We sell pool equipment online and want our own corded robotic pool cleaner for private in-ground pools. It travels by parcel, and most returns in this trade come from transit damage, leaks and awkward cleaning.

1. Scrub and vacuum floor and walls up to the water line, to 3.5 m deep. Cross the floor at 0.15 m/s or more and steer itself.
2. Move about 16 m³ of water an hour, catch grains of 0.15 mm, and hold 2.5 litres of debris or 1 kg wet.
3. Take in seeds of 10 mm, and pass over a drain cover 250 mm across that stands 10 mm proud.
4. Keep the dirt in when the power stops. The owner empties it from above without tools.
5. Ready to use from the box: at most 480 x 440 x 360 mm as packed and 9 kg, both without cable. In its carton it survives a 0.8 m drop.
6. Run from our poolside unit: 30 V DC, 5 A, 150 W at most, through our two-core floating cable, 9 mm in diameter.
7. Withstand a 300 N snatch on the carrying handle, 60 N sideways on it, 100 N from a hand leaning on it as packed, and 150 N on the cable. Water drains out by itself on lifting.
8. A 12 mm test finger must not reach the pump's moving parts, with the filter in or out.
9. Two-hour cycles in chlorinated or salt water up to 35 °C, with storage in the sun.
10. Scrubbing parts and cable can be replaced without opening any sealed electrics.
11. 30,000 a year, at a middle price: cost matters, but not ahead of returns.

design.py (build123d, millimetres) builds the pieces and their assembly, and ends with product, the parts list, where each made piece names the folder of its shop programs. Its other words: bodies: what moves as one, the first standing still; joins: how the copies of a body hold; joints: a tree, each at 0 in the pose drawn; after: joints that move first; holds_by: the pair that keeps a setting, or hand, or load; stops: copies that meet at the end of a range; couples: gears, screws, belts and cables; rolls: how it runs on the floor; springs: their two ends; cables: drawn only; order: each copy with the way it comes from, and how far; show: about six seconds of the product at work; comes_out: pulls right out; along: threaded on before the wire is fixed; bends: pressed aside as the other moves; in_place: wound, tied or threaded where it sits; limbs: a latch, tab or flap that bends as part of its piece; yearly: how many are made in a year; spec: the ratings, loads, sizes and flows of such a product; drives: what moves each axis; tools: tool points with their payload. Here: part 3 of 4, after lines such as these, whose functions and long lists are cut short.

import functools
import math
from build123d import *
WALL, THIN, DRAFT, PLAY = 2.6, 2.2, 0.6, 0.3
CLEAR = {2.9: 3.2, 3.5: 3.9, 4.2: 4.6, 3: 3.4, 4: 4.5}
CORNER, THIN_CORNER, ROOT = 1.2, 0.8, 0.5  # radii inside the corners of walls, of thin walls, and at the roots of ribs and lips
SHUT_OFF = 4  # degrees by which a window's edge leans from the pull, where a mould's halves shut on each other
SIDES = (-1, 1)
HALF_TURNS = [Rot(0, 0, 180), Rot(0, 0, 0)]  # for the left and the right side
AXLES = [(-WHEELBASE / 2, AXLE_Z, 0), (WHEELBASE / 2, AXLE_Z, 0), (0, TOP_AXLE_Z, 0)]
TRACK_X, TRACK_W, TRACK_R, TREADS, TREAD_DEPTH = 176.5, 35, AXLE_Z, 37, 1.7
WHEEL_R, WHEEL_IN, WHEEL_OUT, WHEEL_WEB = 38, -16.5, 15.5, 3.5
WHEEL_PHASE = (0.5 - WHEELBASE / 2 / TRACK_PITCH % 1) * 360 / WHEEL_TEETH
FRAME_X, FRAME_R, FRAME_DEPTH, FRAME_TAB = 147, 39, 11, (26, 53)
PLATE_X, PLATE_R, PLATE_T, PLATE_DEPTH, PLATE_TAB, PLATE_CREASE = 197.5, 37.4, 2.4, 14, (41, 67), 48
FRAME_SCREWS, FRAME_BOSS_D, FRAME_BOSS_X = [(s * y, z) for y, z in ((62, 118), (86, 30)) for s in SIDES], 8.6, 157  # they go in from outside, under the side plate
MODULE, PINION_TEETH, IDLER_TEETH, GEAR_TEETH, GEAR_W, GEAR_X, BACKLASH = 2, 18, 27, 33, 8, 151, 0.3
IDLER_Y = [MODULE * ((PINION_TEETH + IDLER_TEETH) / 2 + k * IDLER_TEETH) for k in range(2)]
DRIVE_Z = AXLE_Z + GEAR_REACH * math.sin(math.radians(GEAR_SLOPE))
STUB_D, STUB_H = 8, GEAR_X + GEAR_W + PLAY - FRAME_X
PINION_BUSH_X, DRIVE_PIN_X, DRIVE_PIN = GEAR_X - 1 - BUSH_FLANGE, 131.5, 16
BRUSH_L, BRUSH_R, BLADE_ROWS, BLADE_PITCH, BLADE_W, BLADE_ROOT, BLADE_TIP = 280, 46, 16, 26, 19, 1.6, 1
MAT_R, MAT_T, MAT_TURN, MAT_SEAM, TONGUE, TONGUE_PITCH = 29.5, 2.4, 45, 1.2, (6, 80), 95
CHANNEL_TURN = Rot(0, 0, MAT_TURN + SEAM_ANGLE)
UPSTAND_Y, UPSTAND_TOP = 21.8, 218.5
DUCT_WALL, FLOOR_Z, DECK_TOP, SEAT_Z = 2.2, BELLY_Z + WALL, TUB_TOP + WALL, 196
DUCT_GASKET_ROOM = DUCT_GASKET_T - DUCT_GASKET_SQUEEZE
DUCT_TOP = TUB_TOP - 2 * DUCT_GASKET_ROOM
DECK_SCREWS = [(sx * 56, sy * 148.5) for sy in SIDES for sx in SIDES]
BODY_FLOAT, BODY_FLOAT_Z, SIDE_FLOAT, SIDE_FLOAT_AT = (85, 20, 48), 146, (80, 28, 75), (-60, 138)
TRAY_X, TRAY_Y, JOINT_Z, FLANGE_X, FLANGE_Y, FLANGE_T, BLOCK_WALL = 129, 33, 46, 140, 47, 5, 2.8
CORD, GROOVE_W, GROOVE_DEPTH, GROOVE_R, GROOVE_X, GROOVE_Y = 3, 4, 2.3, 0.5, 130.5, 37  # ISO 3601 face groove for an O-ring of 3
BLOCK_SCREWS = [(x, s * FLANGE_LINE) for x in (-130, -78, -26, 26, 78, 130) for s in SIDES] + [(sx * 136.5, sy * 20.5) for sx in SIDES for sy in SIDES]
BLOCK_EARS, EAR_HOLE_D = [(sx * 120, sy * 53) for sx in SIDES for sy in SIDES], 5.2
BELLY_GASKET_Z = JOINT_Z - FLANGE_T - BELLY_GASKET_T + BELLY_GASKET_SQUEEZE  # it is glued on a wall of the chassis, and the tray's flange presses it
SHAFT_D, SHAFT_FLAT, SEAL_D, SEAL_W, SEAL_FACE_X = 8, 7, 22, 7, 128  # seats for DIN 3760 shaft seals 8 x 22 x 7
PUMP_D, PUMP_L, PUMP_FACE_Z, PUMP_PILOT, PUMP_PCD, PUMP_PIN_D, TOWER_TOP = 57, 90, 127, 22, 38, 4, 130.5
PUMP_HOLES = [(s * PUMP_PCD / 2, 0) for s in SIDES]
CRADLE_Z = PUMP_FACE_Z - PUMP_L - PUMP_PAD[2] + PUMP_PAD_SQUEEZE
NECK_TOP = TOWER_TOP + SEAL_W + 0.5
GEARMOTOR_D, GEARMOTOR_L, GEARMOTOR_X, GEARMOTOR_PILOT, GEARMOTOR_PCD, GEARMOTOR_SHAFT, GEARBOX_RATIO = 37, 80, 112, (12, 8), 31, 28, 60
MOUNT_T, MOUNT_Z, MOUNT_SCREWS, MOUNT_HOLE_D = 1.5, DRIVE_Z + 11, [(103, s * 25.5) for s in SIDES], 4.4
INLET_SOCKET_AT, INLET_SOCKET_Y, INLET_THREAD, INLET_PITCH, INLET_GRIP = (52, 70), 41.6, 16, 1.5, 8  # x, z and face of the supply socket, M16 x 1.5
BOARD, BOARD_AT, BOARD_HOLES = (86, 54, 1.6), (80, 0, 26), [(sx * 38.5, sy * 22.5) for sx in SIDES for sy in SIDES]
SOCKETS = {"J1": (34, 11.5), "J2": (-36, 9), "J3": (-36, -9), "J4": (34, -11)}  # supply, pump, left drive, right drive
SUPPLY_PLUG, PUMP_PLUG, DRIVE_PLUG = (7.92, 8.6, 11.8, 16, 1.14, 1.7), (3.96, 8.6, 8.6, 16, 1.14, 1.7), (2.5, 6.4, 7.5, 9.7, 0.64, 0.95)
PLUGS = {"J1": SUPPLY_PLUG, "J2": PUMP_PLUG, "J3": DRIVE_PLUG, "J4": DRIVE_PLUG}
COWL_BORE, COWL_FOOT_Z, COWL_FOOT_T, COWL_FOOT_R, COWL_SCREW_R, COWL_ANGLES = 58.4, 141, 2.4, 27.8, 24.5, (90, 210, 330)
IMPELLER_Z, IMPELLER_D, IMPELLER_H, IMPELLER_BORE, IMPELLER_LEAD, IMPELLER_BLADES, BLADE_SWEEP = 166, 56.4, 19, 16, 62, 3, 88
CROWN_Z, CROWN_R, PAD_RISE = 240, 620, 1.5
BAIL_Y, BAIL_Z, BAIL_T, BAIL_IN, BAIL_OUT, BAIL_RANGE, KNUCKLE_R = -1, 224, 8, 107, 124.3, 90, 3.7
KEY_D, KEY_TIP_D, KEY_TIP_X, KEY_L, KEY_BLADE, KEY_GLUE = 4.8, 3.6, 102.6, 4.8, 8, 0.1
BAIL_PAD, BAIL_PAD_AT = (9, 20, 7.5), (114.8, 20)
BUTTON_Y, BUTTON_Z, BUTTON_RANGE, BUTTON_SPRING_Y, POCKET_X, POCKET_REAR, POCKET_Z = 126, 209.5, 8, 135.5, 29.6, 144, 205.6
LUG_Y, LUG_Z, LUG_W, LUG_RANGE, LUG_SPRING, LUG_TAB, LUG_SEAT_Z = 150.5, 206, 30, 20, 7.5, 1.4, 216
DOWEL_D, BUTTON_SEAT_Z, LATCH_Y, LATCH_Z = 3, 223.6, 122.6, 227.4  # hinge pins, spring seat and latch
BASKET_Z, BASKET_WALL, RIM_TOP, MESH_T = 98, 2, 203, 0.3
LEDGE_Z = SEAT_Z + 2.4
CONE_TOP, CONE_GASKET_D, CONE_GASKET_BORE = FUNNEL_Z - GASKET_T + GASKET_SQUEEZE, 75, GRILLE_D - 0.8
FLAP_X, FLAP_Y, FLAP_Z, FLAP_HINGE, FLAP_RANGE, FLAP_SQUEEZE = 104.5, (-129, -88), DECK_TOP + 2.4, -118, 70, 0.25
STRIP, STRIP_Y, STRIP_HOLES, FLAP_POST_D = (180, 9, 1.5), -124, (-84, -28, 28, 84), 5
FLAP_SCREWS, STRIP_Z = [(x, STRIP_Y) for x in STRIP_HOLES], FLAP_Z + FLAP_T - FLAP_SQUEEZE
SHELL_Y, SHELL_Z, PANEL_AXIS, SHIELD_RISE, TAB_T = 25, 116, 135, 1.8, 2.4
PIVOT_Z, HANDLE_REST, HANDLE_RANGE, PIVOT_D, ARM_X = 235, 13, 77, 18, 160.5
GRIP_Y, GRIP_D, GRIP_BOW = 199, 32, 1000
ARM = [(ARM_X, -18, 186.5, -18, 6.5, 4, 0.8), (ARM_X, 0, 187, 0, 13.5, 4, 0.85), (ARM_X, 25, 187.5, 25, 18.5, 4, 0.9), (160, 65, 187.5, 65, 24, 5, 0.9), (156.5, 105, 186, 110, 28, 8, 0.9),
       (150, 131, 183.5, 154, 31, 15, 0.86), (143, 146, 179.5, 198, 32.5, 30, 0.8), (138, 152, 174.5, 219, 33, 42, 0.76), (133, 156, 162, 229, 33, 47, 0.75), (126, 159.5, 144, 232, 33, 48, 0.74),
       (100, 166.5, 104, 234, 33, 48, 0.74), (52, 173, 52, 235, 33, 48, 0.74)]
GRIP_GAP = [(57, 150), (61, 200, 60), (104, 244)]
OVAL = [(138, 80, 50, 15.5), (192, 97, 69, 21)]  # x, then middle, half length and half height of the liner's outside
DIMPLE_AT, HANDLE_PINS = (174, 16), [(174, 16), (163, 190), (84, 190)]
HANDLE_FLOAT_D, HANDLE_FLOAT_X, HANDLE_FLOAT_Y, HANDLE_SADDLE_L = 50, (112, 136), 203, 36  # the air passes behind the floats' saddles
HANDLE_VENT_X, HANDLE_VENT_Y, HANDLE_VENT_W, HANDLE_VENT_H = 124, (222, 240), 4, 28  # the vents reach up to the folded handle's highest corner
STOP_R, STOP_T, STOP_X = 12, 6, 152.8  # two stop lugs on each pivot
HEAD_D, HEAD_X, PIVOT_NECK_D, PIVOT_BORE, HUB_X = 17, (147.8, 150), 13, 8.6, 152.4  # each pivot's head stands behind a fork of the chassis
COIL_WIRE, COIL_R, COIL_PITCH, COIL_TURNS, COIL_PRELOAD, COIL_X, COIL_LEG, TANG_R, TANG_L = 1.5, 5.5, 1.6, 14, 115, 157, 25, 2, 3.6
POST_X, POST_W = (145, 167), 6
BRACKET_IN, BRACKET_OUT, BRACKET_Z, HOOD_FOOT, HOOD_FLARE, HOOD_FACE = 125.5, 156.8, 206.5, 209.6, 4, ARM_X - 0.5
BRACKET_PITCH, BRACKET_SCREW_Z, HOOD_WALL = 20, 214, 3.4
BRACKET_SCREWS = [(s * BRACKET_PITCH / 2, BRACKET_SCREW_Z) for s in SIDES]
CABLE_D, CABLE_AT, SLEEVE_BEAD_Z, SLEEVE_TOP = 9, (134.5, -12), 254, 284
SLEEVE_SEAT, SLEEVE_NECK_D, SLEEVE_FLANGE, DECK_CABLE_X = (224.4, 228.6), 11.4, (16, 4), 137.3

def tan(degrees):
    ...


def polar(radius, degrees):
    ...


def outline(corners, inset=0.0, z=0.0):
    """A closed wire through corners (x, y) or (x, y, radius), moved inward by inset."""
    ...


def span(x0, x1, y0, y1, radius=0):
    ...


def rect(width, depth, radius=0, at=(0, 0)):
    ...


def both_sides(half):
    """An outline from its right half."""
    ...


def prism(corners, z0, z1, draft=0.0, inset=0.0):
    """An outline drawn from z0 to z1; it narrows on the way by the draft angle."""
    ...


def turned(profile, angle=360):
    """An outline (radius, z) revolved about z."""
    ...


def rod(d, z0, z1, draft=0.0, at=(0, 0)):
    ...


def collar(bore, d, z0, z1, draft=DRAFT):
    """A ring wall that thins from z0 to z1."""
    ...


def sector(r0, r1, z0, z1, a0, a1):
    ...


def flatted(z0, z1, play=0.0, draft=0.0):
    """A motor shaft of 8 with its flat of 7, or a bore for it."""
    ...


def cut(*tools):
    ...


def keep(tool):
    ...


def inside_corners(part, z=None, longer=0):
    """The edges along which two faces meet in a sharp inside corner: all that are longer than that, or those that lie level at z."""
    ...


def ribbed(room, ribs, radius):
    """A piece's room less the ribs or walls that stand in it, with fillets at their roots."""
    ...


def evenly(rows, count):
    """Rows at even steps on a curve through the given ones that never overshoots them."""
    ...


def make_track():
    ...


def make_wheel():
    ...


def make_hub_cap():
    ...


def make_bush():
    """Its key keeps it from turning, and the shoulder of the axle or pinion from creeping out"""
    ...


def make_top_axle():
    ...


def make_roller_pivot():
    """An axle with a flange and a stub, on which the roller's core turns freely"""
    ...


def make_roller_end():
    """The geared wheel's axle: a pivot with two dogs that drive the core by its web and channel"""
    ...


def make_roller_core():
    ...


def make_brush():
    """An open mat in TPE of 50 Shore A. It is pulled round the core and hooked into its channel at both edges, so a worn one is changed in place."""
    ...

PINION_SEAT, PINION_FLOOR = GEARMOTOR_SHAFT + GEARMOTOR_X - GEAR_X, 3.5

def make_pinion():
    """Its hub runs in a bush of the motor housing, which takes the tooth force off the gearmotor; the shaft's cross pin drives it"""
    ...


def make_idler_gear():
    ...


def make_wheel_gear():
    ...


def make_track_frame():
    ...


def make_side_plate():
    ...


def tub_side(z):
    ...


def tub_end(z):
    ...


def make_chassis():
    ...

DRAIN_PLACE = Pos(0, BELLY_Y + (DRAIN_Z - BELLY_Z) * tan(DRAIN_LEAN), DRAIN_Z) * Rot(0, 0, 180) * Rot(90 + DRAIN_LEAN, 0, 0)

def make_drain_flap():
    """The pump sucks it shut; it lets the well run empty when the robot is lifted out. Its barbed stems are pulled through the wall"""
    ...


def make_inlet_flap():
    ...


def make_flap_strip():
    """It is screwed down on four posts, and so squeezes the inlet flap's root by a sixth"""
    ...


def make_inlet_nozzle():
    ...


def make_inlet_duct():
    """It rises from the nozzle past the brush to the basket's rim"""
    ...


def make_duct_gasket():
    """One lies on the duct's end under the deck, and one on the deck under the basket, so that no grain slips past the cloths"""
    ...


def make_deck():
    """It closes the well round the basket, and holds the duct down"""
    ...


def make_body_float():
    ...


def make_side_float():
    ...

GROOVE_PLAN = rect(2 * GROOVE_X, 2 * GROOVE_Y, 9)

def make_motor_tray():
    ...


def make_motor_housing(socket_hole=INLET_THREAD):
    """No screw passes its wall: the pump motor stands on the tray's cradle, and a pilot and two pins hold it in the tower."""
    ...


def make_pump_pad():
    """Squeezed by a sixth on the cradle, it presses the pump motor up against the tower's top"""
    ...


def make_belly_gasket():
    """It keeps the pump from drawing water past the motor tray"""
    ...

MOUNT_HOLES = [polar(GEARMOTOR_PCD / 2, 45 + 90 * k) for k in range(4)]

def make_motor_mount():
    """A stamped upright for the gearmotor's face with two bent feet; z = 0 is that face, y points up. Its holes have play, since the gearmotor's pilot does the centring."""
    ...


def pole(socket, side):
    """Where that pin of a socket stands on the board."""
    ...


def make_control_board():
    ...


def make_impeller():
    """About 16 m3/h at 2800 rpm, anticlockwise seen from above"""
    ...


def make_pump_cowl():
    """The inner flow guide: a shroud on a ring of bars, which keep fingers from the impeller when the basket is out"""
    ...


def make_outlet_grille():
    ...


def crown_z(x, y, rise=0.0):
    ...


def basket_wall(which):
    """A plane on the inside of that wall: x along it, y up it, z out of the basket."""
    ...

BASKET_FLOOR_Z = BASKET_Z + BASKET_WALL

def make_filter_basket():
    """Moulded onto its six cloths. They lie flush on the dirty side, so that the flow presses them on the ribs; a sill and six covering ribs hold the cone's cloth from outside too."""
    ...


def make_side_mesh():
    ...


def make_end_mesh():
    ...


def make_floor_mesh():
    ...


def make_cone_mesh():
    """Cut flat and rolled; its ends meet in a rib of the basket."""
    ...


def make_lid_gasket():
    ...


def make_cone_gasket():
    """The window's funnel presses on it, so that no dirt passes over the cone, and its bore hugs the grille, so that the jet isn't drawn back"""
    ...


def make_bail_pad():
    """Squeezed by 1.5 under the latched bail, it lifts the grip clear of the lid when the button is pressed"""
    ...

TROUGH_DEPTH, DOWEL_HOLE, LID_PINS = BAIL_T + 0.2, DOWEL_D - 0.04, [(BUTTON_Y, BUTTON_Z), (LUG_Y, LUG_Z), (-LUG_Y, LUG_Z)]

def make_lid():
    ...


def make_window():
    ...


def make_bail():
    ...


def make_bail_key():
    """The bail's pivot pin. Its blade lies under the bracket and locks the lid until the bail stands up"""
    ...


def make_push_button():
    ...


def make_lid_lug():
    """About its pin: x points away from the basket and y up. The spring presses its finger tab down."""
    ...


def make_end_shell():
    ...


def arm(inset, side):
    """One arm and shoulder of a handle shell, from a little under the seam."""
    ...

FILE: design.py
@functools.cache
def handle_body(inset):
    """A handle shell's skin, or with an inset its room."""
    gap = prism(both_sides(GRIP_GAP), -5, 40, -6, -inset)
    nose = Plane.YZ * prism([(-30, -5), (inset - 13.8, -5), (inset - 12.8, 3, 5), (inset - 8.5, 14), (-30, 14)], -200, 200)
    grip = Pos(0, GRIP_Y - GRIP_BOW) * Rot(0, 0, 85) * Solid.revolve(Face(Wire.make_circle(GRIP_D / 2 - inset, Plane((GRIP_BOW, 0, 0), x_dir=(0, 0, -1), z_dir=(0, 1, 0)))), 10, Axis.Z)
    pivots = [Plane.YZ * Rot(0, 0, -90) * rod(PIVOT_D - 2 * inset, s * (STOP_X + inset), s * (ARM_X + 6)) for s in SIDES]
    arms = [(ribbed(arm(inset, s), [gap], THIN_CORNER) if inset else arm(inset, s) - gap) - nose for s in SIDES]
    return grip.fuse(*arms, *pivots) & prism(rect(500, 600), -2 if inset else 0, 50)


def oval(side, inset=0.0):
    return Solid.make_loft([Wire([Edge.make_ellipse(a - inset, b - inset, Plane((side * x, y, 0), x_dir=(0, 1, 0), z_dir=(1, 0, 0)))]) for x, y, a, b in OVAL], ruled=True)


def handle_openings():
    """The liners' ovals, and the ways by which the handle floods and drains: holes in the pivots' ends and vent slots at the back"""
    half = HANDLE_VENT_W / 2
    vent = Plane.XZ * prism(both_sides([(half + (HANDLE_VENT_H + 1) * tan(SHUT_OFF), -1), (half, HANDLE_VENT_H, half - 0.1)]), *(-y for y in HANDLE_VENT_Y))
    return [tool for s in SIDES for tool in (oval(s), Plane.YZ * Rot(0, 0, -90) * rod(PIVOT_BORE, s * (HEAD_X[0] - 1), s * 156), Pos(s * HANDLE_VENT_X, 0) * vent)]


def handle_room():
    """The room less posts, float saddles and the spring's seats. Pegs on the right and sockets on the left let one shell mate with itself."""
    posts = [rod(d, 0, 36, -DRAFT, (s * x, y)) for x, y in HANDLE_PINS for s, d in zip(SIDES, (6.4, 3.8))]
    saddles = [prism(rect(1.4, HANDLE_SADDLE_L, at=(s * x, HANDLE_FLOAT_Y)), 8, 36, -DRAFT) for x in (HANDLE_FLOAT_X[0] + 5, HANDLE_FLOAT_X[1] - 5) for s in SIDES]
    bed = Plane.YZ * rod(HANDLE_FLOAT_D, -150, 150, at=(HANDLE_FLOAT_Y, 0))
    ends = [prism(rect(1.4, 14, at=(s * x, HANDLE_FLOAT_Y)), 10, 36, -DRAFT) for x in (HANDLE_FLOAT_X[0] - 1, HANDLE_FLOAT_X[1] + 1) for s in SIDES]
    coil = Plane.YZ * rod(2 * COIL_R + COIL_WIRE + 0.6, -200, 200)
    rings = [prism(rect(1.4, 20, at=(s * (COIL_END - 4), -3)), 2, 20, -DRAFT) - coil for s in SIDES]
    rests = [prism(rect(9, 1.4, at=(s * (COIL_END + 3), COIL_LEG - 2)), COIL_R + COIL_WIRE / 2, 24, -DRAFT) for s in SIDES]
    return ribbed(handle_body(THIN), [*posts, *[s - bed for s in saddles], *ends], ROOT).cut(*rings, *rests)


def handle_bores():
    return [rod(3.6, -1, 11 if (x, y) == DIMPLE_AT else 25, DRAFT, (-x, y)) for x, y in HANDLE_PINS]


def handle_pegs():
    return [rod(3.4, 0.5, -2.8, 3, at) for at in HANDLE_PINS]


def handle_skin():
    """The outside with its dimples, and the stop lugs and the head on each pivot."""
    dimples = [Pos(s * DIMPLE_AT[0], DIMPLE_AT[1], 21.6) * Solid.make_sphere(6.6, Plane.YZ) for s in SIDES]
    lugs = [prism(rect(400, 2 * STOP_R + 2), 0, STOP_T / 2) & (Plane.YZ * rod(2 * STOP_R, s * STOP_X, s * (ARM_X + 1))) for s in SIDES]
    head = turned([(0, HEAD_X[0]), (HEAD_D / 2 - 0.6, HEAD_X[0] + 0.1), (HEAD_D / 2, HEAD_X[0] + 0.7), (HEAD_D / 2, HEAD_X[1] - 0.04), (PIVOT_NECK_D / 2, HEAD_X[1]), (PIVOT_NECK_D / 2, STOP_X), (0, STOP_X)])
    heads = [turn * (Plane.YZ * Rot(0, 0, -90) * head) & prism(rect(400, 40), 0, 20) for turn in HALF_TURNS]
    body = handle_body(0).solid()
    return body.fillet(THIN_CORNER, inside_corners(body, longer=40)).cut(*dimples).fuse(*lugs, *heads)

def make_handle_shell():
    with BuildPart() as shell:
        add(handle_skin())
        cut(handle_room())
        cut(*handle_openings(), *handle_bores())
        add(handle_pegs())
    return shell.part


def liner_rims():
    """The arm's inner and outer side, where the liner ends."""
    rows = evenly(ARM, 26)[1:17]
    return [(xi + 1.2, yi) for xi, yi, *_ in rows], [(xo - 0.6, yo) for _, _, xo, yo, *_ in rows]


def between(left, right):
    """The slab between two curves of the handle's plan."""
    edges = [Edge.make_spline(left), Edge.make_line(left[-1], right[-1]), Edge.make_spline(right), Edge.make_line(right[0], left[0])]
    return Pos(0, 0, -60) * Solid.extrude(Face(Wire(edges)), (0, 0, 120))


def make_handle_liner():
    """The oval tube through the right arm; turned over, it fits the left."""
    with BuildPart() as liner:
        add(oval(1, 0.03))
        keep(between(*liner_rims()))
        cut(oval(1, 2))
    return liner.part


def make_handle_float():
    with BuildPart() as block:
        Cylinder(HANDLE_FLOAT_D / 2, HANDLE_FLOAT_X[1] - HANDLE_FLOAT_X[0])
    return block.part


COIL_END = COIL_X + COIL_PITCH * COIL_TURNS
TANG_RUN = math.sqrt((COIL_R - TANG_R) ** 2 - TANG_R ** 2)
TANG_BEND = 90 + math.degrees(math.asin(TANG_R / (COIL_R - TANG_R)))


def make_handle_spring():
    """About the pivot's axis, z along it: a tang across the coil, the coil as a plain ring, and the leg that presses the handle down."""
    r, length = COIL_WIRE / 2, COIL_END - COIL_X
    wire = lambda at, way: Face(Wire.make_circle(r, Plane(at, z_dir=way)))
    with BuildPart() as spring:
        add(collar(2 * (COIL_R - r), 2 * (COIL_R + r), -r - 0.01, length + r + 0.01, 0))
        extrude(wire((-TANG_L, 0, 0), (1, 0, 0)), TANG_L + TANG_RUN)
        add(Solid.revolve(wire((TANG_RUN, 0, 0), (1, 0, 0)), TANG_BEND - 30, Axis((TANG_RUN, TANG_R, 0), (0, 0, 1))))
        add(Rot(0, 0, HANDLE_REST) * Solid.extrude(wire((1, -COIL_R, length), (1, 0, 0)), (COIL_LEG - 1, 0, 0)))
    return spring.part


def bracket_body(inset):
    """The right bracket's outside or room: the shoulder's section, with a hood over the pivot."""
    section = [(BRACKET_IN - 6, 200), (BRACKET_OUT + 0.3, 200), (BRACKET_OUT, 218.6), (138, 228.8), (BRACKET_IN - 6, 225.8)]
    shoulder = (Plane.XZ * prism(section, -30, 30, inset=inset)) & prism(span(100, 170, PLAY - SHELL_Y, SHELL_Y - PLAY), 200, 240, DRAFT, inset - 0.05)
    rows = []
    for x, top, half in ((137 + inset, 227, 9), (141 + inset * 0.8, 238, 12.5), (146 + inset * 0.5, 246, 14.4), (152, 249.4, 15), (HOOD_FACE - HOOD_WALL * bool(inset), 250, 15)):
        top, half = top - inset, half - inset
        p = [Vector(x - (z - 218) * tan(DRAFT) * bool(inset), y, z) for y, z in ((-half - HOOD_FLARE, HOOD_FOOT - 3 * inset), (-half, top - half), (0, top), (half, top - half), (half + HOOD_FLARE, HOOD_FOOT - 3 * inset))]
        rows.append(Wire([Edge.make_line(p[0], p[1]), Edge.make_three_point_arc(*p[1:4]), Edge.make_line(p[3], p[4]), Edge.make_line(p[4], p[0])]))
    return shoulder + Solid.make_loft(rows)


def pivot_hole(x0, x1):
    """The pivot's bearing, with the two pockets in which its lugs swing from flat stop to flat stop."""
    r = STOP_R + PLAY
    stops = [Rot(0, 0, a) * prism(rect(30, STOP_T), x0, x1) for a in (HANDLE_REST, HANDLE_REST + HANDLE_RANGE)]
    swings = [sector(1, r + 2, x0, x1, a, a + HANDLE_RANGE) for a in (HANDLE_REST, HANDLE_REST + 180)]
    return Plane.YZ * Pos(0, PIVOT_Z) * (rod(PIVOT_D + 2 * PLAY, x0, x1).fuse(*stops, *swings) & rod(2 * r, x0, x1))


def bracket_room():
    """The room less the bearing's hub, two seats on the chassis, and two lips that lean the edges of its open side."""
    room = bracket_body(2.4).fuse(prism(span(BRACKET_IN - 6, 130, 2.8 - SHELL_Y, SHELL_Y - 2.8), 200, 224, DRAFT), prism(span(150, 158, -15.6, 15.6), 200, HOOD_FOOT, DRAFT))
    seats = [prism(span(142, 145.6, *sorted((s * 16.5, s * 24))), UPSTAND_TOP, 226, -DRAFT) for s in SIDES]
    hub = Plane.YZ * Pos(0, PIVOT_Z, HUB_X + 0.15) * Rot(-DRAFT, 0, 0) * rod(2 * STOP_R + 5.4, 0, 10)
    lips = [Plane.YZ * prism([(s * 22.4, BRACKET_Z), (s * SHELL_Y, BRACKET_Z), (s * SHELL_Y, 228), (s * (22.4 - (228 - BRACKET_Z) * tan(SHUT_OFF)), 228)], BRACKET_IN - 6, BRACKET_IN + THIN) for s in SIDES]
    return room.cut(*seats, hub, *lips)


def spring_post():
    """It reaches through the right pivot, and its slot takes the tang of the handle's spring"""
    root, tip = POST_X
    web = prism(span(root, root + 2.4, -POST_W / 2, POST_W / 2), PIVOT_Z - PIVOT_BORE / 2, PIVOT_Z + 10, -DRAFT) & bracket_body(1)
    post = rod(PIVOT_BORE - 0.4, root + 1, tip, DRAFT) & prism(rect(POST_W, 10), root + 1, tip, DRAFT)
    post -= prism(rect(10, COIL_WIRE + 0.1), COIL_X - COIL_WIRE, tip, -DRAFT)
    return web + Plane.YZ * Pos(0, PIVOT_Z) * post


def sleeve_notch():
    """Open toward the lid, and narrower than the sleeve's neck at its mouth"""
    x, y = CABLE_AT
    mouth = prism(span(BRACKET_IN - 2, x, y - SLEEVE_NECK_D / 2 + 0.5, y + SLEEVE_NECK_D / 2 - 0.5), 220, 235)
    return mouth.fuse(rod(SLEEVE_NECK_D, 220, 235, at=CABLE_AT), rod(14.4, SLEEVE_SEAT[1], 250, -1, CABLE_AT))


def bracket():
    with BuildPart() as part:
        add(bracket_body(0))
        keep(prism(span(BRACKET_IN, 170, -30, 30), BRACKET_Z, 260, DRAFT))
        cut(bracket_room())
        cut(pivot_hole(HUB_X - 0.1, 165), prism(span(120, BAIL_OUT + KEY_L + 0.6, BAIL_Y - 0.4, BAIL_Y + 5), 220, 235))
        cut(*[Plane.YZ * rod(CLEAR[4.2], 155, 165, at=at) for at in BRACKET_SCREWS])
    return part.part


def make_right_bracket():
    with BuildPart() as right:
        add(bracket())
        add([rod(SLEEVE_FLANGE[0] + 0.6, *SLEEVE_SEAT, at=CABLE_AT), spring_post()])
        cut(sleeve_notch())
    return right.part


def make_left_bracket():
    with BuildPart() as left:
        add(bracket())
        mirror(about=Plane.YZ, mode=Mode.REPLACE)
    return left.part


def make_cable_sleeve():
    """Moulded onto the cable's jacket over 64 mm. Its flange lies under the bracket's roof and takes the cable's pull."""
    r, neck, (low, high), bead = CABLE_D / 2, SLEEVE_NECK_D / 2, SLEEVE_SEAT, SLEEVE_BEAD_Z
    flange, foot = SLEEVE_FLANGE[0] / 2, low - SLEEVE_FLANGE[1]
    with BuildPart() as sleeve:
        add(turned([(r, foot), (flange, foot, 0.6), (flange, low), (neck, low), (neck, high), (7, high), (6.6, bead - 1), (7.3, bead, 0.5), (6.4, bead + 1), (6.1, SLEEVE_TOP, 0.6), (r, SLEEVE_TOP)]))
    return sleeve.part


# ---------------------------------------------------------------- springs and bought parts

BUTTON_SPRING = (6, 0.6, BUTTON_SEAT_Z - POCKET_Z)  # outside, wire, fitted length
LUG_SPRING_SIZE = (5, 0.5, LUG_SEAT_Z - LUG_Z - LUG_TAB)
SOCKET_WASHER, SOCKET_SQUEEZE = (INLET_THREAD, 20, 1.2), 0.2
NOSE_D, NOSE_TOP, ELBOW = 14, 14, (24, 26)  # the socket's threaded nose; where the cable leaves its plug, sideways and outward


def ring(bore, d, height):
    with BuildPart() as part:
        with BuildSketch():
            Circle(d / 2)
            Circle(bore / 2, mode=Mode.SUBTRACT)
        extrude(amount=height)
    return part.part


def make_button_spring():
    d, wire, length = BUTTON_SPRING
    return ring(d - 2 * wire, d, length)


def make_lug_spring():
    d, wire, length = LUG_SPRING_SIZE
    return ring(d - 2 * wire, d, length)


def screw(d, length, head, high, tip, tip_d):
    with BuildPart() as part:
        add(turned([(0, -length), (tip_d / 2, -length), (d / 2, tip - length), (d / 2, 0), (head / 2, 0), (head / 2, high * 0.55), (head * 0.32, high), (0, high)]))
        with PolarLocations(0, 2, angular_range=180):
            cut(prism(rect(head * 0.5, d * 0.2), high, high * 0.4))
    return part.part


def tapping(d, length):
    return screw(d, length, round(1.9 * d, 1), 0.83 * d, 0.8 * d, 0.2 * d)


def pan_head(d, length):
    return screw(d, length, *{3: (5.6, 2.4), 4: (8, 3.1)}[d], 0.12 * d, 0.78 * d)


def dowel(length):
    with BuildPart() as pin:
        Cylinder(DOWEL_D / 2, length, align=(Align.CENTER, Align.CENTER, Align.MIN))
        chamfer(pin.edges().filter_by(GeomType.CIRCLE), 0.3)
    return pin.part


def motor(steps, pilot_d, pilot_h, holes, hole_d):
    """A motor's case from its face at z = 0: diameters and lengths, with two terminals at the back."""
    with BuildPart() as case:
        z = 0
        for d, length in steps:
            add(turned([(0, z), (d / 2, z, 0.8), (d / 2, z - length, 0.8), (0, z - length)]))
            z -= length
        add([rod(pilot_d, 0, pilot_h - 0.6), rod(pilot_d, pilot_h - 0.6, pilot_h, 45)])
        add([prism(rect(3, 1, at=(s * TERMINAL_X, 0)), z, z - TERMINAL_L) for s in SIDES])
        cut(rod(SHAFT_D + 0.06, pilot_h, -12), *[rod(hole_d, 0, -TAPPED, at=at) for at in holes])
    return case.part


def pump_shaft():
    flat = PUMP_SHAFT - IMPELLER_BORE - 0.2
    with BuildPart() as shaft:
        add([rod(SHAFT_D, -11.9, flat), flatted(flat, PUMP_SHAFT)])
        cut(rod(4, PUMP_SHAFT, PUMP_SHAFT - PUMP_SHAFT_TAP))
    return shaft.part


def drive_shaft():
    with BuildPart() as shaft:
        add(rod(SHAFT_D, -11.9, GEARMOTOR_SHAFT))
        cut(rod(4, GEARMOTOR_SHAFT, GEARMOTOR_SHAFT - DRIVE_SHAFT_TAP), Plane.XZ * rod(DOWEL_D - 0.02, -5, 5, at=(0, DRIVE_PIN_X - GEARMOTOR_X)))
    return shaft.part


TERMINAL_X, TERMINAL_L, LUG_PITCH, TAPPED, PUMP_SHAFT_TAP, DRIVE_SHAFT_TAP = 10, 2.5, 6, 7, 10, 6
PUMP_SHAFT = IMPELLER_Z + IMPELLER_BORE - PUMP_FACE_Z


def shaft_seal():
    with BuildPart() as seal:
        add(turned([(SHAFT_D / 2, 0), (SEAL_D / 2 + 0.12, 0), (SEAL_D / 2 + 0.12, SEAL_W), (SEAL_D / 2 - 1.5, SEAL_W), (SEAL_D / 2 - 1.5, 2), (5.6, 2), (5.6, 5.5), (SHAFT_D / 2, 5.5)]))
    return seal.part


def o_ring():
    path = outline(GROOVE_PLAN)
    with BuildPart() as cord:
        with BuildSketch(Plane(path @ 0, z_dir=path % 0)):
            Circle(CORD / 2)
        sweep(path=path)
    return cord.part


def supply_socket():
    """Its two pins are potted, so that no water passes from a nicked cable into the block."""
    with BuildPart() as part:
        add([rod(INLET_THREAD, -INLET_GRIP, 0), prism([polar(19 / math.sqrt(3), 60 * k) for k in range(6)], 0, 3.5), rod(NOSE_D, 3.5, NOSE_TOP)])
        add([rod(2.4, -INLET_GRIP, -INLET_GRIP - TERMINAL_L, at=(s * LUG_PITCH / 2, 0)) for s in SIDES])
    return part.part


def block_plug():
    with BuildPart() as part:
        add([turned([(0, 4.5), (10, 4.5, 0.8), (10, 17, 0.8), (7.5, 17), (7.5, ELBOW[1] + 7.5, 3), (0, ELBOW[1] + 7.5)]), Plane.YZ * rod(13, 0, -ELBOW[0], 3, (0, ELBOW[1]))])
        cut(rod(NOSE_D, 4.5, NOSE_TOP))
    return part.part


def lead_plug(sizes):
    pitch, depth, length, high, pin, _ = sizes
    with BuildPart() as part:
        add([prism(rect(depth, length), 0, high / 2), prism(rect(depth - 1.2, length - 0.6), high / 2, high), prism(rect(2.4, 4, at=(depth / 2, 0)), high / 3, high - 2)])
        add([prism(rect(pin, pin, at=(0, s * pitch / 2)), 0, -3.7) for s in SIDES])
    return part.part


def supply_plug():
    with BuildPart() as plug:
        add(turned([(0, 0), (6, 0), (8.5, 22), (8.5, 34), (PLUG_R, 34, 1), (PLUG_R, 50, 1), (8, 50), (8, 58), (6, 58), (6, 50), (0, 50)]))
        add([rod(2.4, 50, 57, at=(s * 3, 0)) for s in SIDES] + [prism(span(-1, 1, 4.5, 7), 50, 58)])
    return plug.part


PLUG_R, PLUG_AT = 12, (-292, 110)


# ---------------------------------------------------------------- places

# Heights above are from the underside of the tracks. The soft brush blades reach past them and are drawn unbent, with their tips on the floor
# In use 4 to 7 N bend them flush, of the 12 N that weight and jet give under water, and the tracks carry the rest
BLADE_PROUD = BRUSH_R - TRACK_R
BODY = Pos(0, 0, BLADE_PROUD)


def spot(x, y, z):
    """A point of the robot as it stands on the floor."""
    return [x, y, z + BLADE_PROUD]


def outboard(side, x, y=0, z=0):
    """On that side of the robot, with z pointing out of it and y up."""
    return Plane(spot(side * x, y, z), x_dir=(0, side, 0), z_dir=(side, 0, 0)).location


def axle_place(side, k, x):
    """On axle k of that side, turned so that the wheel's notches meet the track's teeth."""
    y, z, _ = AXLES[k]
    return outboard(side, x, y, z) * Rot(0, 0, side * (-WHEEL_PHASE, WHEEL_PHASE, 0)[k])


def inboard(side, x, y, z):
    return outboard(side, x, y, z) * Rot(0, 180, 0)


def end_float_place(end, inside):
    """On the tub's front wall, or its rear wall if end turns it there."""
    return end * Pos(0, -tub_end(BODY_FLOAT_Z), BODY_FLOAT_Z) * Rot(DRAFT, 0, 0) * Pos(0, BODY_FLOAT[1] / 2 + WALL if inside else -BODY_FLOAT[1] / 2)


def side_float_place(side):
    y, z = SIDE_FLOAT_AT
    return BODY * Pos(side * tub_side(z), y, z) * Rot(0, 0, 90 * side) * Rot(DRAFT, 0, 0) * Pos(0, SIDE_FLOAT[1] / 2 + WALL)


def pad_place(side):
    x, y = side * BAIL_PAD_AT[0], BAIL_PAD_AT[1]
    z = crown_z(x, y, -TROUGH_DEPTH)
    up = Vector(x, y, z - CROWN_Z + CROWN_R)
    return Plane(spot(x, y, z), x_dir=Vector(0, 1, 0).cross(up), z_dir=up).location


SIX = [(s, k) for s in SIDES for k in range(3)]
GEARED, FREE_ENDS = [(-1, 0), (1, 1)], [(-1, 1), (1, 0)]  # side and axle: the left track turns the front brush, and the right track the rear one
IDLERS = [(s, s * y) for s in SIDES for y in IDLER_Y]
BUSH_PLACES = [*[outboard(s, FRAME_X, *AXLES[k][:2]) for s, k in SIX], *[inboard(s, PINION_BUSH_X, 0, DRIVE_Z) for s in SIDES]]
HANDLE = BODY * Pos(0, 0, PIVOT_Z) * Rot(HANDLE_REST, 0, 0)
COIL = outboard(1, COIL_X, 0, PIVOT_Z)
FLIP, ENDS = Rot(0, 180, 0), (BODY, BODY * Rot(0, 0, 180))
GEARMOTORS = [outboard(s, GEARMOTOR_X, 0, DRIVE_Z) for s in SIDES]
SOCKET_FACE = INLET_SOCKET_Y + SOCKET_WASHER[2] - SOCKET_SQUEEZE
INLET_SOCKET = Plane(spot(INLET_SOCKET_AT[0], SOCKET_FACE, INLET_SOCKET_AT[1]), x_dir=(-1, 0, 0), z_dir=(0, 1, 0)).location
BOARD_TOP = BOARD_AT[2] + BOARD[2]
SOCKET_PLACES = {socket: BODY * Pos(BOARD_AT[0] + x, BOARD_AT[1] + y, BOARD_TOP) for socket, (x, y) in SOCKETS.items()}
BUTTON_DOWEL, LUG_DOWEL = 65, 36

if __name__ == "__main__":
    wheel, cap, bush, track, frame, plate, brush, core = make_wheel(), make_hub_cap(), make_bush(), make_track(), make_track_frame(), make_side_plate(), make_brush(), make_roller_core()
    end, pivot, top_axle, shell, half, liner = make_roller_end(), make_roller_pivot(), make_top_axle(), make_end_shell(), make_handle_shell(), make_handle_liner()
    gearmotor, shaft, mount = motor([(GEARMOTOR_D, 27), (GEARMOTOR_D - 1.2, GEARMOTOR_L - 27)], *GEARMOTOR_PILOT, MOUNT_HOLES, 3), drive_shaft(), make_motor_mount()
    drive_pin, pinion, idler, gear, washer = dowel(DRIVE_PIN), make_pinion(), make_idler_gear(), make_wheel_gear(), ring(5.3, 10, 1)
    body_float, side_float, handle_float, side_mesh, end_mesh = make_body_float(), make_side_float(), make_handle_float(), make_side_mesh(), make_end_mesh()
    key, lug, lug_spring, lug_pin, seal, plug = make_bail_key(), make_lid_lug(), make_lug_spring(), dowel(LUG_DOWEL), shaft_seal(), lead_plug(DRIVE_PLUG)
    st42x16, st42x13, st42x9, st35x13, st35x9, st29x9 = tapping(4.2, 16), tapping(4.2, 13), tapping(4.2, 9.5), tapping(3.5, 13), tapping(3.5, 9.5), tapping(2.9, 9.5)
    m4x8, m3x6 = pan_head(4, 8), pan_head(3, 6)
    assembly = Compound(children=[
        BODY * make_chassis(),  # Chassis-1
        BODY * make_inlet_nozzle(),  # Inlet nozzle-1
        BODY * make_inlet_duct(),  # Inlet duct-1
        BODY * make_deck(),  # Deck-1
        *[BODY * Pos(0, 0, z) * make_duct_gasket() for z in (DUCT_TOP, DECK_TOP - DUCT_GASKET_ROOM)],  # Duct gasket
        BODY * DRAIN_PLACE * make_drain_flap(),  # Drain flap-1
        *[e * shell for e in ENDS],  # End shell
        *[end_float_place(e, inside) * body_float for inside in (False, True) for e in ENDS],  # Body float
        *[side_float_place(s) * side_float for s in SIDES],  # Side float
        *[BODY * Pos(*at, DECK_TOP + TAB_T) * st42x16 for at in DECK_SCREWS],  # Deck screw
        BODY * make_motor_tray(),  # Motor tray-1
        BODY * make_motor_housing(),  # Motor housing-1
        BODY * Pos(0, 0, JOINT_Z - GROOVE_DEPTH / 2) * o_ring(),  # O-ring-1
        BODY * Pos(0, 0, BELLY_GASKET_Z) * make_belly_gasket(),  # Belly gasket-1
        *[BODY * Pos(*at, JOINT_Z + FLANGE_T) * st35x13 for at in BLOCK_SCREWS],  # Flange screw
        *[BODY * Pos(*at, JOINT_Z) * st42x16 for at in BLOCK_EARS],  # Block screw
        *[place * seal for place in (*[outboard(s, SEAL_FACE_X - SEAL_W, 0, DRIVE_Z) for s in SIDES], BODY * Pos(0, 0, NECK_TOP - SEAL_W))],  # Shaft seal
        INLET_SOCKET * Pos(0, 0, INLET_SOCKET_Y - SOCKET_FACE) * ring(*SOCKET_WASHER),  # Socket washer-1
        INLET_SOCKET * supply_socket(),  # Supply socket-1
        INLET_SOCKET * block_plug(),  # Block plug-1
        *[place * gearmotor for place in GEARMOTORS],  # Drive motor
        *[place * shaft for place in GEARMOTORS],  # Drive motor shaft
        *[BODY * Pos(s * DRIVE_PIN_X, 0, DRIVE_Z - DRIVE_PIN / 2) * drive_pin for s in SIDES],  # Drive pin
        *[place * mount for place in GEARMOTORS],  # Motor mount
        *[place * Pos(*at, MOUNT_T) * m3x6 for place in GEARMOTORS for at in MOUNT_HOLES],  # Gearbox screw
        *[BODY * Pos(s * x, y, MOUNT_Z - MOUNT_T) * FLIP * st35x9 for s in SIDES for x, y in MOUNT_SCREWS],  # Mount screw
        BODY * Pos(0, 0, PUMP_FACE_Z) * motor([(PUMP_D, PUMP_L)], PUMP_PILOT, 1.5, PUMP_HOLES, PUMP_PIN_D + 0.2),  # Pump motor-1
        BODY * Pos(0, 0, PUMP_FACE_Z) * pump_shaft(),  # Pump motor shaft-1
        BODY * Pos(0, 0, CRADLE_Z) * make_pump_pad(),  # Pump pad-1
        BODY * Pos(*BOARD_AT) * make_control_board(),  # Control board-1
        *[BODY * Pos(BOARD_AT[0] + x, BOARD_AT[1] + y, BOARD_TOP) * st29x9 for x, y in BOARD_HOLES],  # Board screw
        SOCKET_PLACES["J1"] * lead_plug(SUPPLY_PLUG),  # Supply connector-1
        SOCKET_PLACES["J2"] * lead_plug(PUMP_PLUG),  # Lead connector-1
        *[SOCKET_PLACES[socket] * plug for socket in ("J3", "J4")],  # Drive connector
        BODY * make_pump_cowl(),  # Pump cowl-1
        *[BODY * Pos(*polar(COWL_SCREW_R, a), COWL_FOOT_Z + COWL_FOOT_T) * st29x9 for a in COWL_ANGLES],  # Cowl screw
        BODY * Pos(0, 0, IMPELLER_Z) * make_impeller(),  # Impeller-1
        BODY * Pos(0, 0, IMPELLER_Z + IMPELLER_H) * pan_head(4, 10),  # Impeller screw-1
        BODY * make_outlet_grille(),  # Outlet grille-1
        *[outboard(s, GEAR_X, 0, DRIVE_Z) * pinion for s in SIDES],  # Pinion
        *[outboard(s, GEAR_X + PINION_SEAT + PINION_FLOOR, 0, DRIVE_Z) * m4x8 for s in SIDES],  # Pinion screw
        *[outboard(s, GEAR_X, y, DRIVE_Z) * idler for s, y in IDLERS],  # Idler gear
        *[outboard(s, FRAME_X + STUB_H, y, DRIVE_Z) * washer for s, y in IDLERS],  # Idler washer
        *[outboard(s, FRAME_X + STUB_H + 1, y, DRIVE_Z) * st42x9 for s, y in IDLERS],  # Idler screw
        *[axle_place(s, k, GEAR_X) * gear for s, k in GEARED],  # Wheel gear
        *[outboard(s, FRAME_X) * frame for s in SIDES],  # Track frame
        *[outboard(s, FRAME_BOSS_X + WALL, y, z) * st42x13 for s in SIDES for y, z in FRAME_SCREWS],  # Frame screw
        *[place * bush for place in BUSH_PLACES],  # Bush
        *[axle_place(s, 2, FRAME_X) * top_axle for s in SIDES],  # Top axle
        *[axle_place(s, k, FRAME_X) * end for s, k in GEARED],  # Roller end
        *[axle_place(s, k, FRAME_X) * pivot for s, k in FREE_ENDS],  # Roller pivot
        *[axle_place(s, k, 0) * CHANNEL_TURN * core for s, k in GEARED],  # Roller core
        *[axle_place(s, k, 0) * Rot(0, 0, MAT_TURN) * brush for s, k in GEARED],  # Brush
        *[axle_place(s, k, TRACK_X) * wheel for s, k in SIX],  # Wheel
        *[axle_place(s, k, TRACK_X + WHEEL_WEB + WALL) * cap for s, k in SIX],  # Hub cap
        *[axle_place(s, k, TRACK_X + WHEEL_WEB + WALL + THIN) * st42x16 for s, k in SIX],  # Hub screw
        *[outboard(s, TRACK_X) * track for s in SIDES],  # Track
        *[outboard(s, PLATE_X) * plate for s in SIDES],  # Side plate
        BODY * make_filter_basket(),  # Filter basket-1
        *[BODY * basket_wall(w).location * side_mesh for w in ("left", "right")],  # Side mesh
        *[BODY * basket_wall(w).location * end_mesh for w in ("front", "rear")],  # End mesh
        BODY * Pos(0, 0, BASKET_FLOOR_Z - MESH_T) * make_floor_mesh(),  # Floor mesh-1
        BODY * make_cone_mesh(),  # Cone mesh-1
        BODY * Pos(0, 0, LEDGE_Z) * make_lid_gasket(),  # Lid gasket-1
        BODY * Pos(0, 0, CONE_TOP) * make_cone_gasket(),  # Cone gasket-1
        BODY * Pos(0, 0, FLAP_Z) * make_inlet_flap(),  # Inlet flap-1
        BODY * Pos(0, STRIP_Y, STRIP_Z) * make_flap_strip(),  # Flap strip-1
        *[BODY * Pos(*at, STRIP_Z + STRIP[2]) * st29x9 for at in FLAP_SCREWS],  # Flap screw
        BODY * make_lid(),  # Lid-1
        BODY * make_window(),  # Window-1
        *[pad_place(s) * make_bail_pad() for s in SIDES],  # Bail pad
        BODY * make_bail(),  # Bail-1
        *[outboard(s, BAIL_OUT, BAIL_Y, BAIL_Z) * key for s in SIDES],  # Bail key
        BODY * make_push_button(),  # Push button-1
        outboard(1, -BUTTON_DOWEL / 2, BUTTON_Y, BUTTON_Z) * dowel(BUTTON_DOWEL),  # Button pin-1
        BODY * Pos(0, BUTTON_SPRING_Y, POCKET_Z) * make_button_spring(),  # Button spring-1
        *[outboard(s, 0, s * LUG_Y, LUG_Z) * lug for s in SIDES],  # Lid lug
        *[outboard(1, -LUG_DOWEL / 2, s * LUG_Y, LUG_Z) * lug_pin for s in SIDES],  # Lug pin
        *[BODY * Pos(0, s * (LUG_Y + LUG_SPRING), LUG_Z + LUG_TAB) * lug_spring for s in SIDES],  # Lug spring
        *[place * half for place in (HANDLE, HANDLE * FLIP)],  # Handle shell
        *[place * liner for place in (HANDLE * FLIP, HANDLE)],  # Handle liner
        *[HANDLE * Pos(s * sum(HANDLE_FLOAT_X) / 2, HANDLE_FLOAT_Y) * Rot(0, 90, 0) * handle_float for s in SIDES],  # Handle float
        COIL * make_handle_spring(),  # Handle spring-1
        BODY * make_left_bracket(),  # Left bracket-1
        BODY * make_right_bracket(),  # Right bracket-1
        *[outboard(s, HOOD_FACE, y, z) * st42x13 for s in SIDES for y, z in BRACKET_SCREWS],  # Bracket screw
        BODY * Pos(*CABLE_AT) * make_cable_sleeve(),  # Cable sleeve-1
        Pos(*PLUG_AT, PLUG_R) * Rot(90, 0, 0) * supply_plug(),  # Supply plug-1
    ])


# ---------------------------------------------------------------- product

CREAM, BLACK, GREY, STAINLESS = "#e9e6d6 plastic", "#17181c plastic", "#b9bcbd plastic", "stainless steel"

# "fabric" is woven polyester of 100 micron; "foam" is closed-cell, rigid in the floats and soft EPDM in gaskets and pads
MADE = {
    "Chassis": ("ABS", BLACK), "Inlet nozzle": ("ABS", BLACK), "Inlet duct": ("ABS", BLACK), "Deck": ("ABS", BLACK), "Drain flap": ("TPE", "black rubber"), "Side float": ("foam", "#f2f2f2 plastic"),
    "End shell": ("ASA", CREAM), "Body float": ("foam", "#f2f2f2 plastic"), "Motor tray": ("PP-GF30", BLACK), "Motor housing": ("PP-GF30", BLACK), "Motor mount": ("stainless steel 304", STAINLESS),
    "Control board": ("FR4", "#1f6b3a plastic"), "Pump cowl": ("ABS", BLACK), "Impeller": ("PBT-GF30", "#d9d4bc plastic"), "Outlet grille": ("ASA", "#d5d8cc plastic"),
    "Pinion": ("PBT-GF30", "#d9d4bc plastic"), "Idler gear": ("acetal (POM)", "#f0f0ea plastic"), "Wheel gear": ("PBT-GF30", "#d9d4bc plastic"), "Track frame": ("PP-GF30", "#262932 plastic"),
    "Bush": ("acetal (POM)", "#f0f0ea plastic"), "Top axle": ("PBT-GF30", BLACK), "Roller end": ("PBT-GF30", BLACK), "Roller pivot": ("PBT-GF30", BLACK), "Roller core": ("PVC", "#55585c plastic"),
    "Brush": ("TPE", "#8f8f92 plastic"), "Wheel": ("PP-GF30", "#1c1f28 plastic"), "Hub cap": ("acetal (POM)", "#c3cfdf plastic"), "Track": ("TPU", "black rubber"), "Side plate": ("ASA", GREY),
    "Filter basket": ("ABS", BLACK), "Side mesh": ("fabric", "#8a8582 plastic"), "End mesh": ("fabric", "#8a8582 plastic"), "Floor mesh": ("fabric", "#8a8582 plastic"), "Cone mesh": ("fabric", "#8a8582 plastic"),
    "Lid gasket": ("foam", "black rubber"), "Inlet flap": ("rubber EPDM", "black rubber"), "Lid": ("ASA", CREAM), "Window": ("PC", "clear"), "Bail": ("ASA", CREAM), "Bail key": ("PBT-GF30", CREAM),
    "Push button": ("ASA", "#8d8f94 plastic"), "Button spring": ("stainless steel 304", STAINLESS), "Lid lug": ("acetal (POM)", "#8d8f94 plastic"), "Lug spring": ("stainless steel 304", STAINLESS),
    "Handle shell": ("ASA", CREAM), "Handle liner": ("ASA", CREAM), "Handle float": ("foam", "#f2f2f2 plastic"), "Left bracket": ("PP-GF30", BLACK), "Right bracket": ("PP-GF30", BLACK),
    "Cable sleeve": ("TPU", "black rubber"), "Cone gasket": ("foam", "black rubber"), "Bail pad": ("foam", "black rubber"), "Flap strip": ("stainless steel 316", STAINLESS),
    "Pump pad": ("rubber EPDM", "black rubber"), "Belly gasket": ("foam", "black rubber"), "Duct gasket": ("foam", "black rubber"), "Handle spring": ("stainless spring steel 301", STAINLESS)}
# The machine screws go in with thread locker.
STANDARD = {
    "Deck screw": "TAPPING 4.2x16", "Flange screw": "TAPPING 3.5x13", "Block screw": "TAPPING 4.2x16", "Gearbox screw": "ISO7045 M3x6", "Mount screw": "TAPPING 3.5x9.5", "Board screw": "TAPPING 2.9x9.5",
    "Cowl screw": "TAPPING 2.9x9.5", "Impeller screw": "ISO7045 M4x10", "Idler washer": "ISO7089 M5", "Idler screw": "TAPPING 4.2x9.5", "Frame screw": "TAPPING 4.2x13", "Hub screw": "TAPPING 4.2x16",
    "Flap screw": "TAPPING 2.9x9.5", "Bracket screw": "TAPPING 4.2x13", "Pinion screw": "ISO7045 M4x8", "Drive pin": f"ISO2338 {DOWEL_D}x{DRIVE_PIN}"}
DRIVE_MOTOR = f"DC gear motor 37 mm, 30 V 20 W, {GEARBOX_RATIO}:1, 80 rpm, 1.6 N m"
PUMP_MOTOR = "DC motor 57 x 90, 30 V 90 W, 2800 rpm, 0.22 N m"


def tapped(d, pitch, places, mouth, depth):
    return [thread(False, d, pitch, (*at, mouth), (*at, mouth - depth)) for at in places]


def thread(male, d, pitch, start, end):
    return {"male": male, "d": d, "pitch": pitch, "from": list(start), "to": list(end)}


def copies(name, *numbers):
    return [f"{name}-{n}" for n in numbers]


def first(name, count, start=1):
    return copies(name, *range(start, start + count))


def put(names, way, travel):
    return {"put": [names] if isinstance(names, str) else names, "from": list(way), "travel": travel}


def hinge(name, at, axis=(1, 0, 0), on="chassis", **more):
    return {"name": name, "type": "hinge", "on": on, "moves": name, "at": spot(*at), "axis": list(axis), **more}


def wheel_set(n):
    return [f"Wheel-{n}", f"Hub cap-{n}", f"Hub screw-{n}"]


def gearmotor_group(n, side):
    out = (side, 0, 0)
    return {"group": f"gearmotor {n}", "steps": [{"put": [f"Drive motor-{n}", f"Drive motor shaft-{n}"]}, put(f"Motor mount-{n}", out, 50), put(first("Gearbox screw", 4, 4 * n - 3), out, 40)]}


def track_side(n, side):
    """Frame, bushes, axles, gears, wheels and track go together on the bench; that unit is screwed to the chassis, and the side plate snapped over the screws."""
    out, inward, two, three = (side, 0, 0), (-side, 0, 0), 2 * n - 1, 3 * n - 2
    bench = [
        {"put": [f"Track frame-{n}"]}, put(first("Bush", 3, three), inward, 30), put([f"Top axle-{n}", f"Roller end-{n}", f"Roller pivot-{n}"], inward, 50), *[put(c, out, 50) for c in first("Idler gear", 2, two)],
        put(first("Idler washer", 2, two), out, 40), put(first("Idler screw", 2, two), out, 50), put(f"Wheel gear-{n}", out, 50),
        put(first("Wheel", 3, three), out, 50), put(first("Hub cap", 3, three), out, 30), put(first("Hub screw", 3, three), out, 40), {"put": [f"Track-{n}"], "in_place": "wound"}]
    return [{"group": f"side {n}", "steps": bench}, put(f"@side {n}", out, 50), put(first("Frame screw", 4, 4 * n - 3), out, 60), put(f"Side plate-{n}", out, 30)]


def plug_mouth(socket, side):
    x, y = pole(socket, side)
    return BOARD_AT[0] + x, BOARD_AT[1] + y, BOARD_TOP + PLUGS[socket][3]


def lead(start, way, points, socket, side, colour, d):
    """One core from a terminal through points (place, direction), and over an arch into its plug on the board."""
    x, y, z = plug_mouth(socket, side)
    arch = [((x - 3 * d, y, z + 3 * d), RIGHT), ((x, y, z), DOWN)]
    return {"d": d, "finish": f"{colour} plastic", "through": [["chassis", spot(*p), list(w)] for p, w in [(start, way), *points, *arch]]}


def under_pump(socket, side):
    """Along the tray's floor, between the cradle's ribs, and up beside the pump motor."""
    _, y, z = plug_mouth(socket, side)
    return [((LEAD_X - 7, y, 25), RIGHT), ((LEAD_X, y, 32), UP), ((LEAD_X, y, z), UP)]


UP, DOWN, LEFT, RIGHT, FRONT, REAR = (0, 0, 1), (0, 0, -1), (-1, 0, 0), (1, 0, 0), (0, -1, 0), (0, 1, 0)
HANDLE_UP = (0, *polar(1, 90 + HANDLE_REST))
GRIP = list((HANDLE * Pos(0, GRIP_Y)).position)
MESHES = [*first("Side mesh", 2), *first("End mesh", 2), "Floor mesh-1", "Cone mesh-1"]
CONNECTORS = ["Supply connector-1", "Lead connector-1", *first("Drive connector", 2)]
BAIL_UP = {"button": BUTTON_RANGE, "bail": BAIL_RANGE}
HANDS = [(1, "left", -1), (2, "right", 1)]
WHEELS = ("front roller", "left rear wheel", "left top wheel", "right front wheel", "rear roller", "right top wheel")
ONE_TURN = -360 * GEAR_TEETH / PINION_TEETH  # of a drive, for one turn of its wheels forward
PUMP_BACK, LEAD_X, CORES = PUMP_FACE_Z - PUMP_L - TERMINAL_L, GEARMOTOR_X - GEARMOTOR_L - 1.4, ((-1, "black"), (1, "red"))
LUG_END, PLUG_Y = SOCKET_FACE - INLET_GRIP - TERMINAL_L, SOCKET_FACE + ELBOW[1]
CABLE_ON_ROBOT = [
    ((INLET_SOCKET_AT[0] + ELBOW[0], PLUG_Y, INLET_SOCKET_AT[1]), RIGHT), ((99, PLUG_Y, INLET_SOCKET_AT[1]), RIGHT), ((127, PLUG_Y, 98), UP), ((129, 40, 127), FRONT), ((133, 17, 127), FRONT),
    ((DECK_CABLE_X, CABLE_AT[1], 156), UP), ((DECK_CABLE_X, CABLE_AT[1], DECK_TOP), UP), ((*CABLE_AT, SLEEVE_SEAT[0] - SLEEVE_FLANGE[1]), UP), ((*CABLE_AT, SLEEVE_TOP - 2), UP),
    ((139, 9, SLEEVE_TOP + 11), (0.3, 1, -0.1)), ((147, 38, 262), (0.1, 0.7, -1)), ((160, 92, 212), (0.15, 1, -1)), ((152, 200, 125), (-0.4, 1, -0.8))]
CABLE_ON_FLOOR = [((60, 235, 20), (-1, 0, -0.4)), ((-20, 235, CABLE_D / 2), LEFT), ((-180, 220, CABLE_D / 2), (-1, -0.4, 0)), ((-260, 184, CABLE_D / 2), (-1, -0.6, 0)), ((*PLUG_AT, PLUG_R), FRONT)]

product = {
    "name": "Polaris robotic pool cleaner",
    "yearly": 30000,
    "pieces": {
        **{name: {"folder": name.lower().replace(" ", "_"), "material": material, "finish": finish} for name, (material, finish) in MADE.items()},
        **{name: {"bought": size, "material": "stainless steel 316", "finish": STAINLESS} for name, size in STANDARD.items()},
        "Motor housing": {"folder": "motor_housing", "material": "PP-GF30", "finish": BLACK,
                          "threads": [thread(False, INLET_THREAD, INLET_PITCH, *[(INLET_SOCKET_AT[0], y, INLET_SOCKET_AT[1]) for y in (INLET_SOCKET_Y, INLET_SOCKET_Y - INLET_GRIP)])]},
        "Supply socket": {"bought": "keyed panel socket M16 x 1.5, 2 potted pins, 30 V 10 A, IP68", "material": "PBT-GF30", "finish": BLACK, "grams": 8,
                          "threads": [thread(True, INLET_THREAD, INLET_PITCH, (0, 0, 0), (0, 0, -INLET_GRIP)), thread(True, NOSE_D, 1, (0, 0, 3.5), (0, 0, NOSE_TOP))]},
        "Block plug": {"bought": "keyed elbow plug with screw collar, moulded on the cable, 2 poles, 30 V 10 A, IP68", "material": "PBT-GF30", "finish": BLACK, "grams": 14,
                       "threads": [thread(False, NOSE_D, 1, (0, 0, 4.5), (0, 0, NOSE_TOP))]},
        "Socket washer": {"bought": "flat sealing washer 16 x 20 x 1.2 NBR", "material": "rubber NBR", "finish": "black rubber", "grams": 0.2},
        # One end of each hinge pin has a straight knurl of 3.25 that bites into the lid; the pins are drawn plain
        **{name: {"bought": f"knurled pin {DOWEL_D} x {length} A4", "material": "stainless steel 316", "finish": STAINLESS} for name, length in (("Button pin", BUTTON_DOWEL), ("Lug pin", LUG_DOWEL))},
        "O-ring": {"bought": "O-ring 205 x 3 NBR, laid in the flange's groove", "material": "rubber NBR", "finish": "black rubber", "grams": 6},
        "Shaft seal": {"bought": "twin-lip shaft seal 8 x 22 x 7 NBR, stainless spring", "material": "rubber NBR", "finish": "black rubber", "grams": 4},
        "Drive motor": {"bought": DRIVE_MOTOR, "material": "steel", "finish": "zinc steel", "grams": 370, "threads": tapped(3, 0.5, MOUNT_HOLES, 0, TAPPED)},
        "Drive motor shaft": {"bought": DRIVE_MOTOR, "material": "stainless steel 316", "finish": STAINLESS, "grams": 15, "threads": tapped(4, 0.7, [(0, 0)], GEARMOTOR_SHAFT, DRIVE_SHAFT_TAP)},
        "Pump motor": {"bought": PUMP_MOTOR, "material": "steel", "finish": "blackened steel", "grams": 950},
        "Pump motor shaft": {"bought": PUMP_MOTOR, "material": "stainless steel 316", "finish": STAINLESS, "grams": 26, "threads": tapped(4, 0.7, [(0, 0)], PUMP_SHAFT, PUMP_SHAFT_TAP)},
        "Supply connector": {"bought": "JST VH header B2P3-VH with keyed plug, 2 poles at 7.92, 10 A", "material": "PA6", "finish": "white plastic", "grams": 2},
        "Lead connector": {"bought": "JST VH header with keyed plug, 2 poles, 10 A", "material": "PA6", "finish": "white plastic", "grams": 1.5},
        "Drive connector": {"bought": "JST XA header with keyed plug, 2 poles, 3 A", "material": "PA6", "finish": "white plastic", "grams": 0.6},
        "Supply plug": {"bought": "keyed cable plug with screw collar, 2 poles, 30 V 10 A, IP67", "material": "PA6", "finish": BLACK, "grams": 25}},
    "bodies": {
        "chassis": ["Chassis-1"],
        **{f"{hand} drive": [f"Drive motor shaft-{n}", f"Drive pin-{n}", f"Pinion-{n}", f"Pinion screw-{n}"] for n, hand, _ in HANDS},
        **{f"idler {n}": [f"Idler gear-{n}"] for n in range(1, 5)},
        "front roller": [*wheel_set(1), "Wheel gear-1", "Roller end-1", "Roller core-1", "Brush-1"],
        "left rear wheel": [*wheel_set(2), "Roller pivot-1"],
        "left top wheel": [*wheel_set(3), "Top axle-1"],
        "right front wheel": [*wheel_set(4), "Roller pivot-2"],
        "rear roller": [*wheel_set(5), "Wheel gear-2", "Roller end-2", "Roller core-2", "Brush-2"],
        "right top wheel": [*wheel_set(6), "Top axle-2"],
        "impeller": ["Pump motor shaft-1", "Impeller-1", "Impeller screw-1"],
        "handle": [*first("Handle shell", 2), *first("Handle liner", 2), *first("Handle float", 2), "Handle spring-1"],
        "basket": ["Filter basket-1", *MESHES, "Lid gasket-1", "Cone gasket-1", "Inlet flap-1", "Flap strip-1", *first("Flap screw", 4)],
        "lid": ["Lid-1", "Window-1", *first("Bail pad", 2), "Button pin-1", *first("Lug pin", 2), "Button spring-1", *first("Lug spring", 2)],
        "bail": ["Bail-1", *first("Bail key", 2)],
        "button": ["Push button-1"],
        "front lug": ["Lid lug-1"],
        "rear lug": ["Lid lug-2"]},
    "joins": [
        *[[f"Bush-{n + 1}", f"Track frame-{n // 3 + 1}", "press"] for n in range(6)],
        *[[c, "Motor housing-1", "press"] for c in [*first("Shaft seal", 3), *first("Bush", 2, 7)]],
        *[[f"Drive pin-{n}", f"Drive motor shaft-{n}", "press"] for n in (1, 2)],
        *[[f"Side plate-{n}", f"Track frame-{n}", "snap"] for n in (1, 2)],
        *[[c, "Control board-1", "solder"] for c in CONNECTORS],  # the header is soldered and its plug pushed on; they are drawn as one
        *[[c, "Chassis-1", "glue"] for c in [*first("Body float", 4), *first("Side float", 2), "Belly gasket-1"]],
        *[[c, "Filter basket-1", "overmould"] for c in MESHES],
        *[[c, "Filter basket-1", "glue"] for c in ("Lid gasket-1", "Cone gasket-1")],
        *[[c, "Lid-1", "glue"] for c in first("Bail pad", 2)],
        *[[c, "Lid-1", "press"] for c in ["Button pin-1", *first("Lug pin", 2)]],
        *[[c, "Bail-1", "glue"] for c in first("Bail key", 2)],
        ["Drain flap-1", "Chassis-1", "snap"], ["Outlet grille-1", "Pump cowl-1", "snap"], ["Cable sleeve-1", "Right bracket-1", "snap"],
        ["Duct gasket-1", "Inlet duct-1", "glue"], ["Duct gasket-2", "Deck-1", "glue"],
        ["Inlet duct-1", "Inlet nozzle-1", "glue"], ["Inlet nozzle-1", "Chassis-1", "glue"], ["Window-1", "Lid-1", "weld"], ["Handle shell-1", "Handle shell-2", "weld"],
        *[[c, "Handle shell-2", "glue"] for c in first("Handle liner", 2)]],
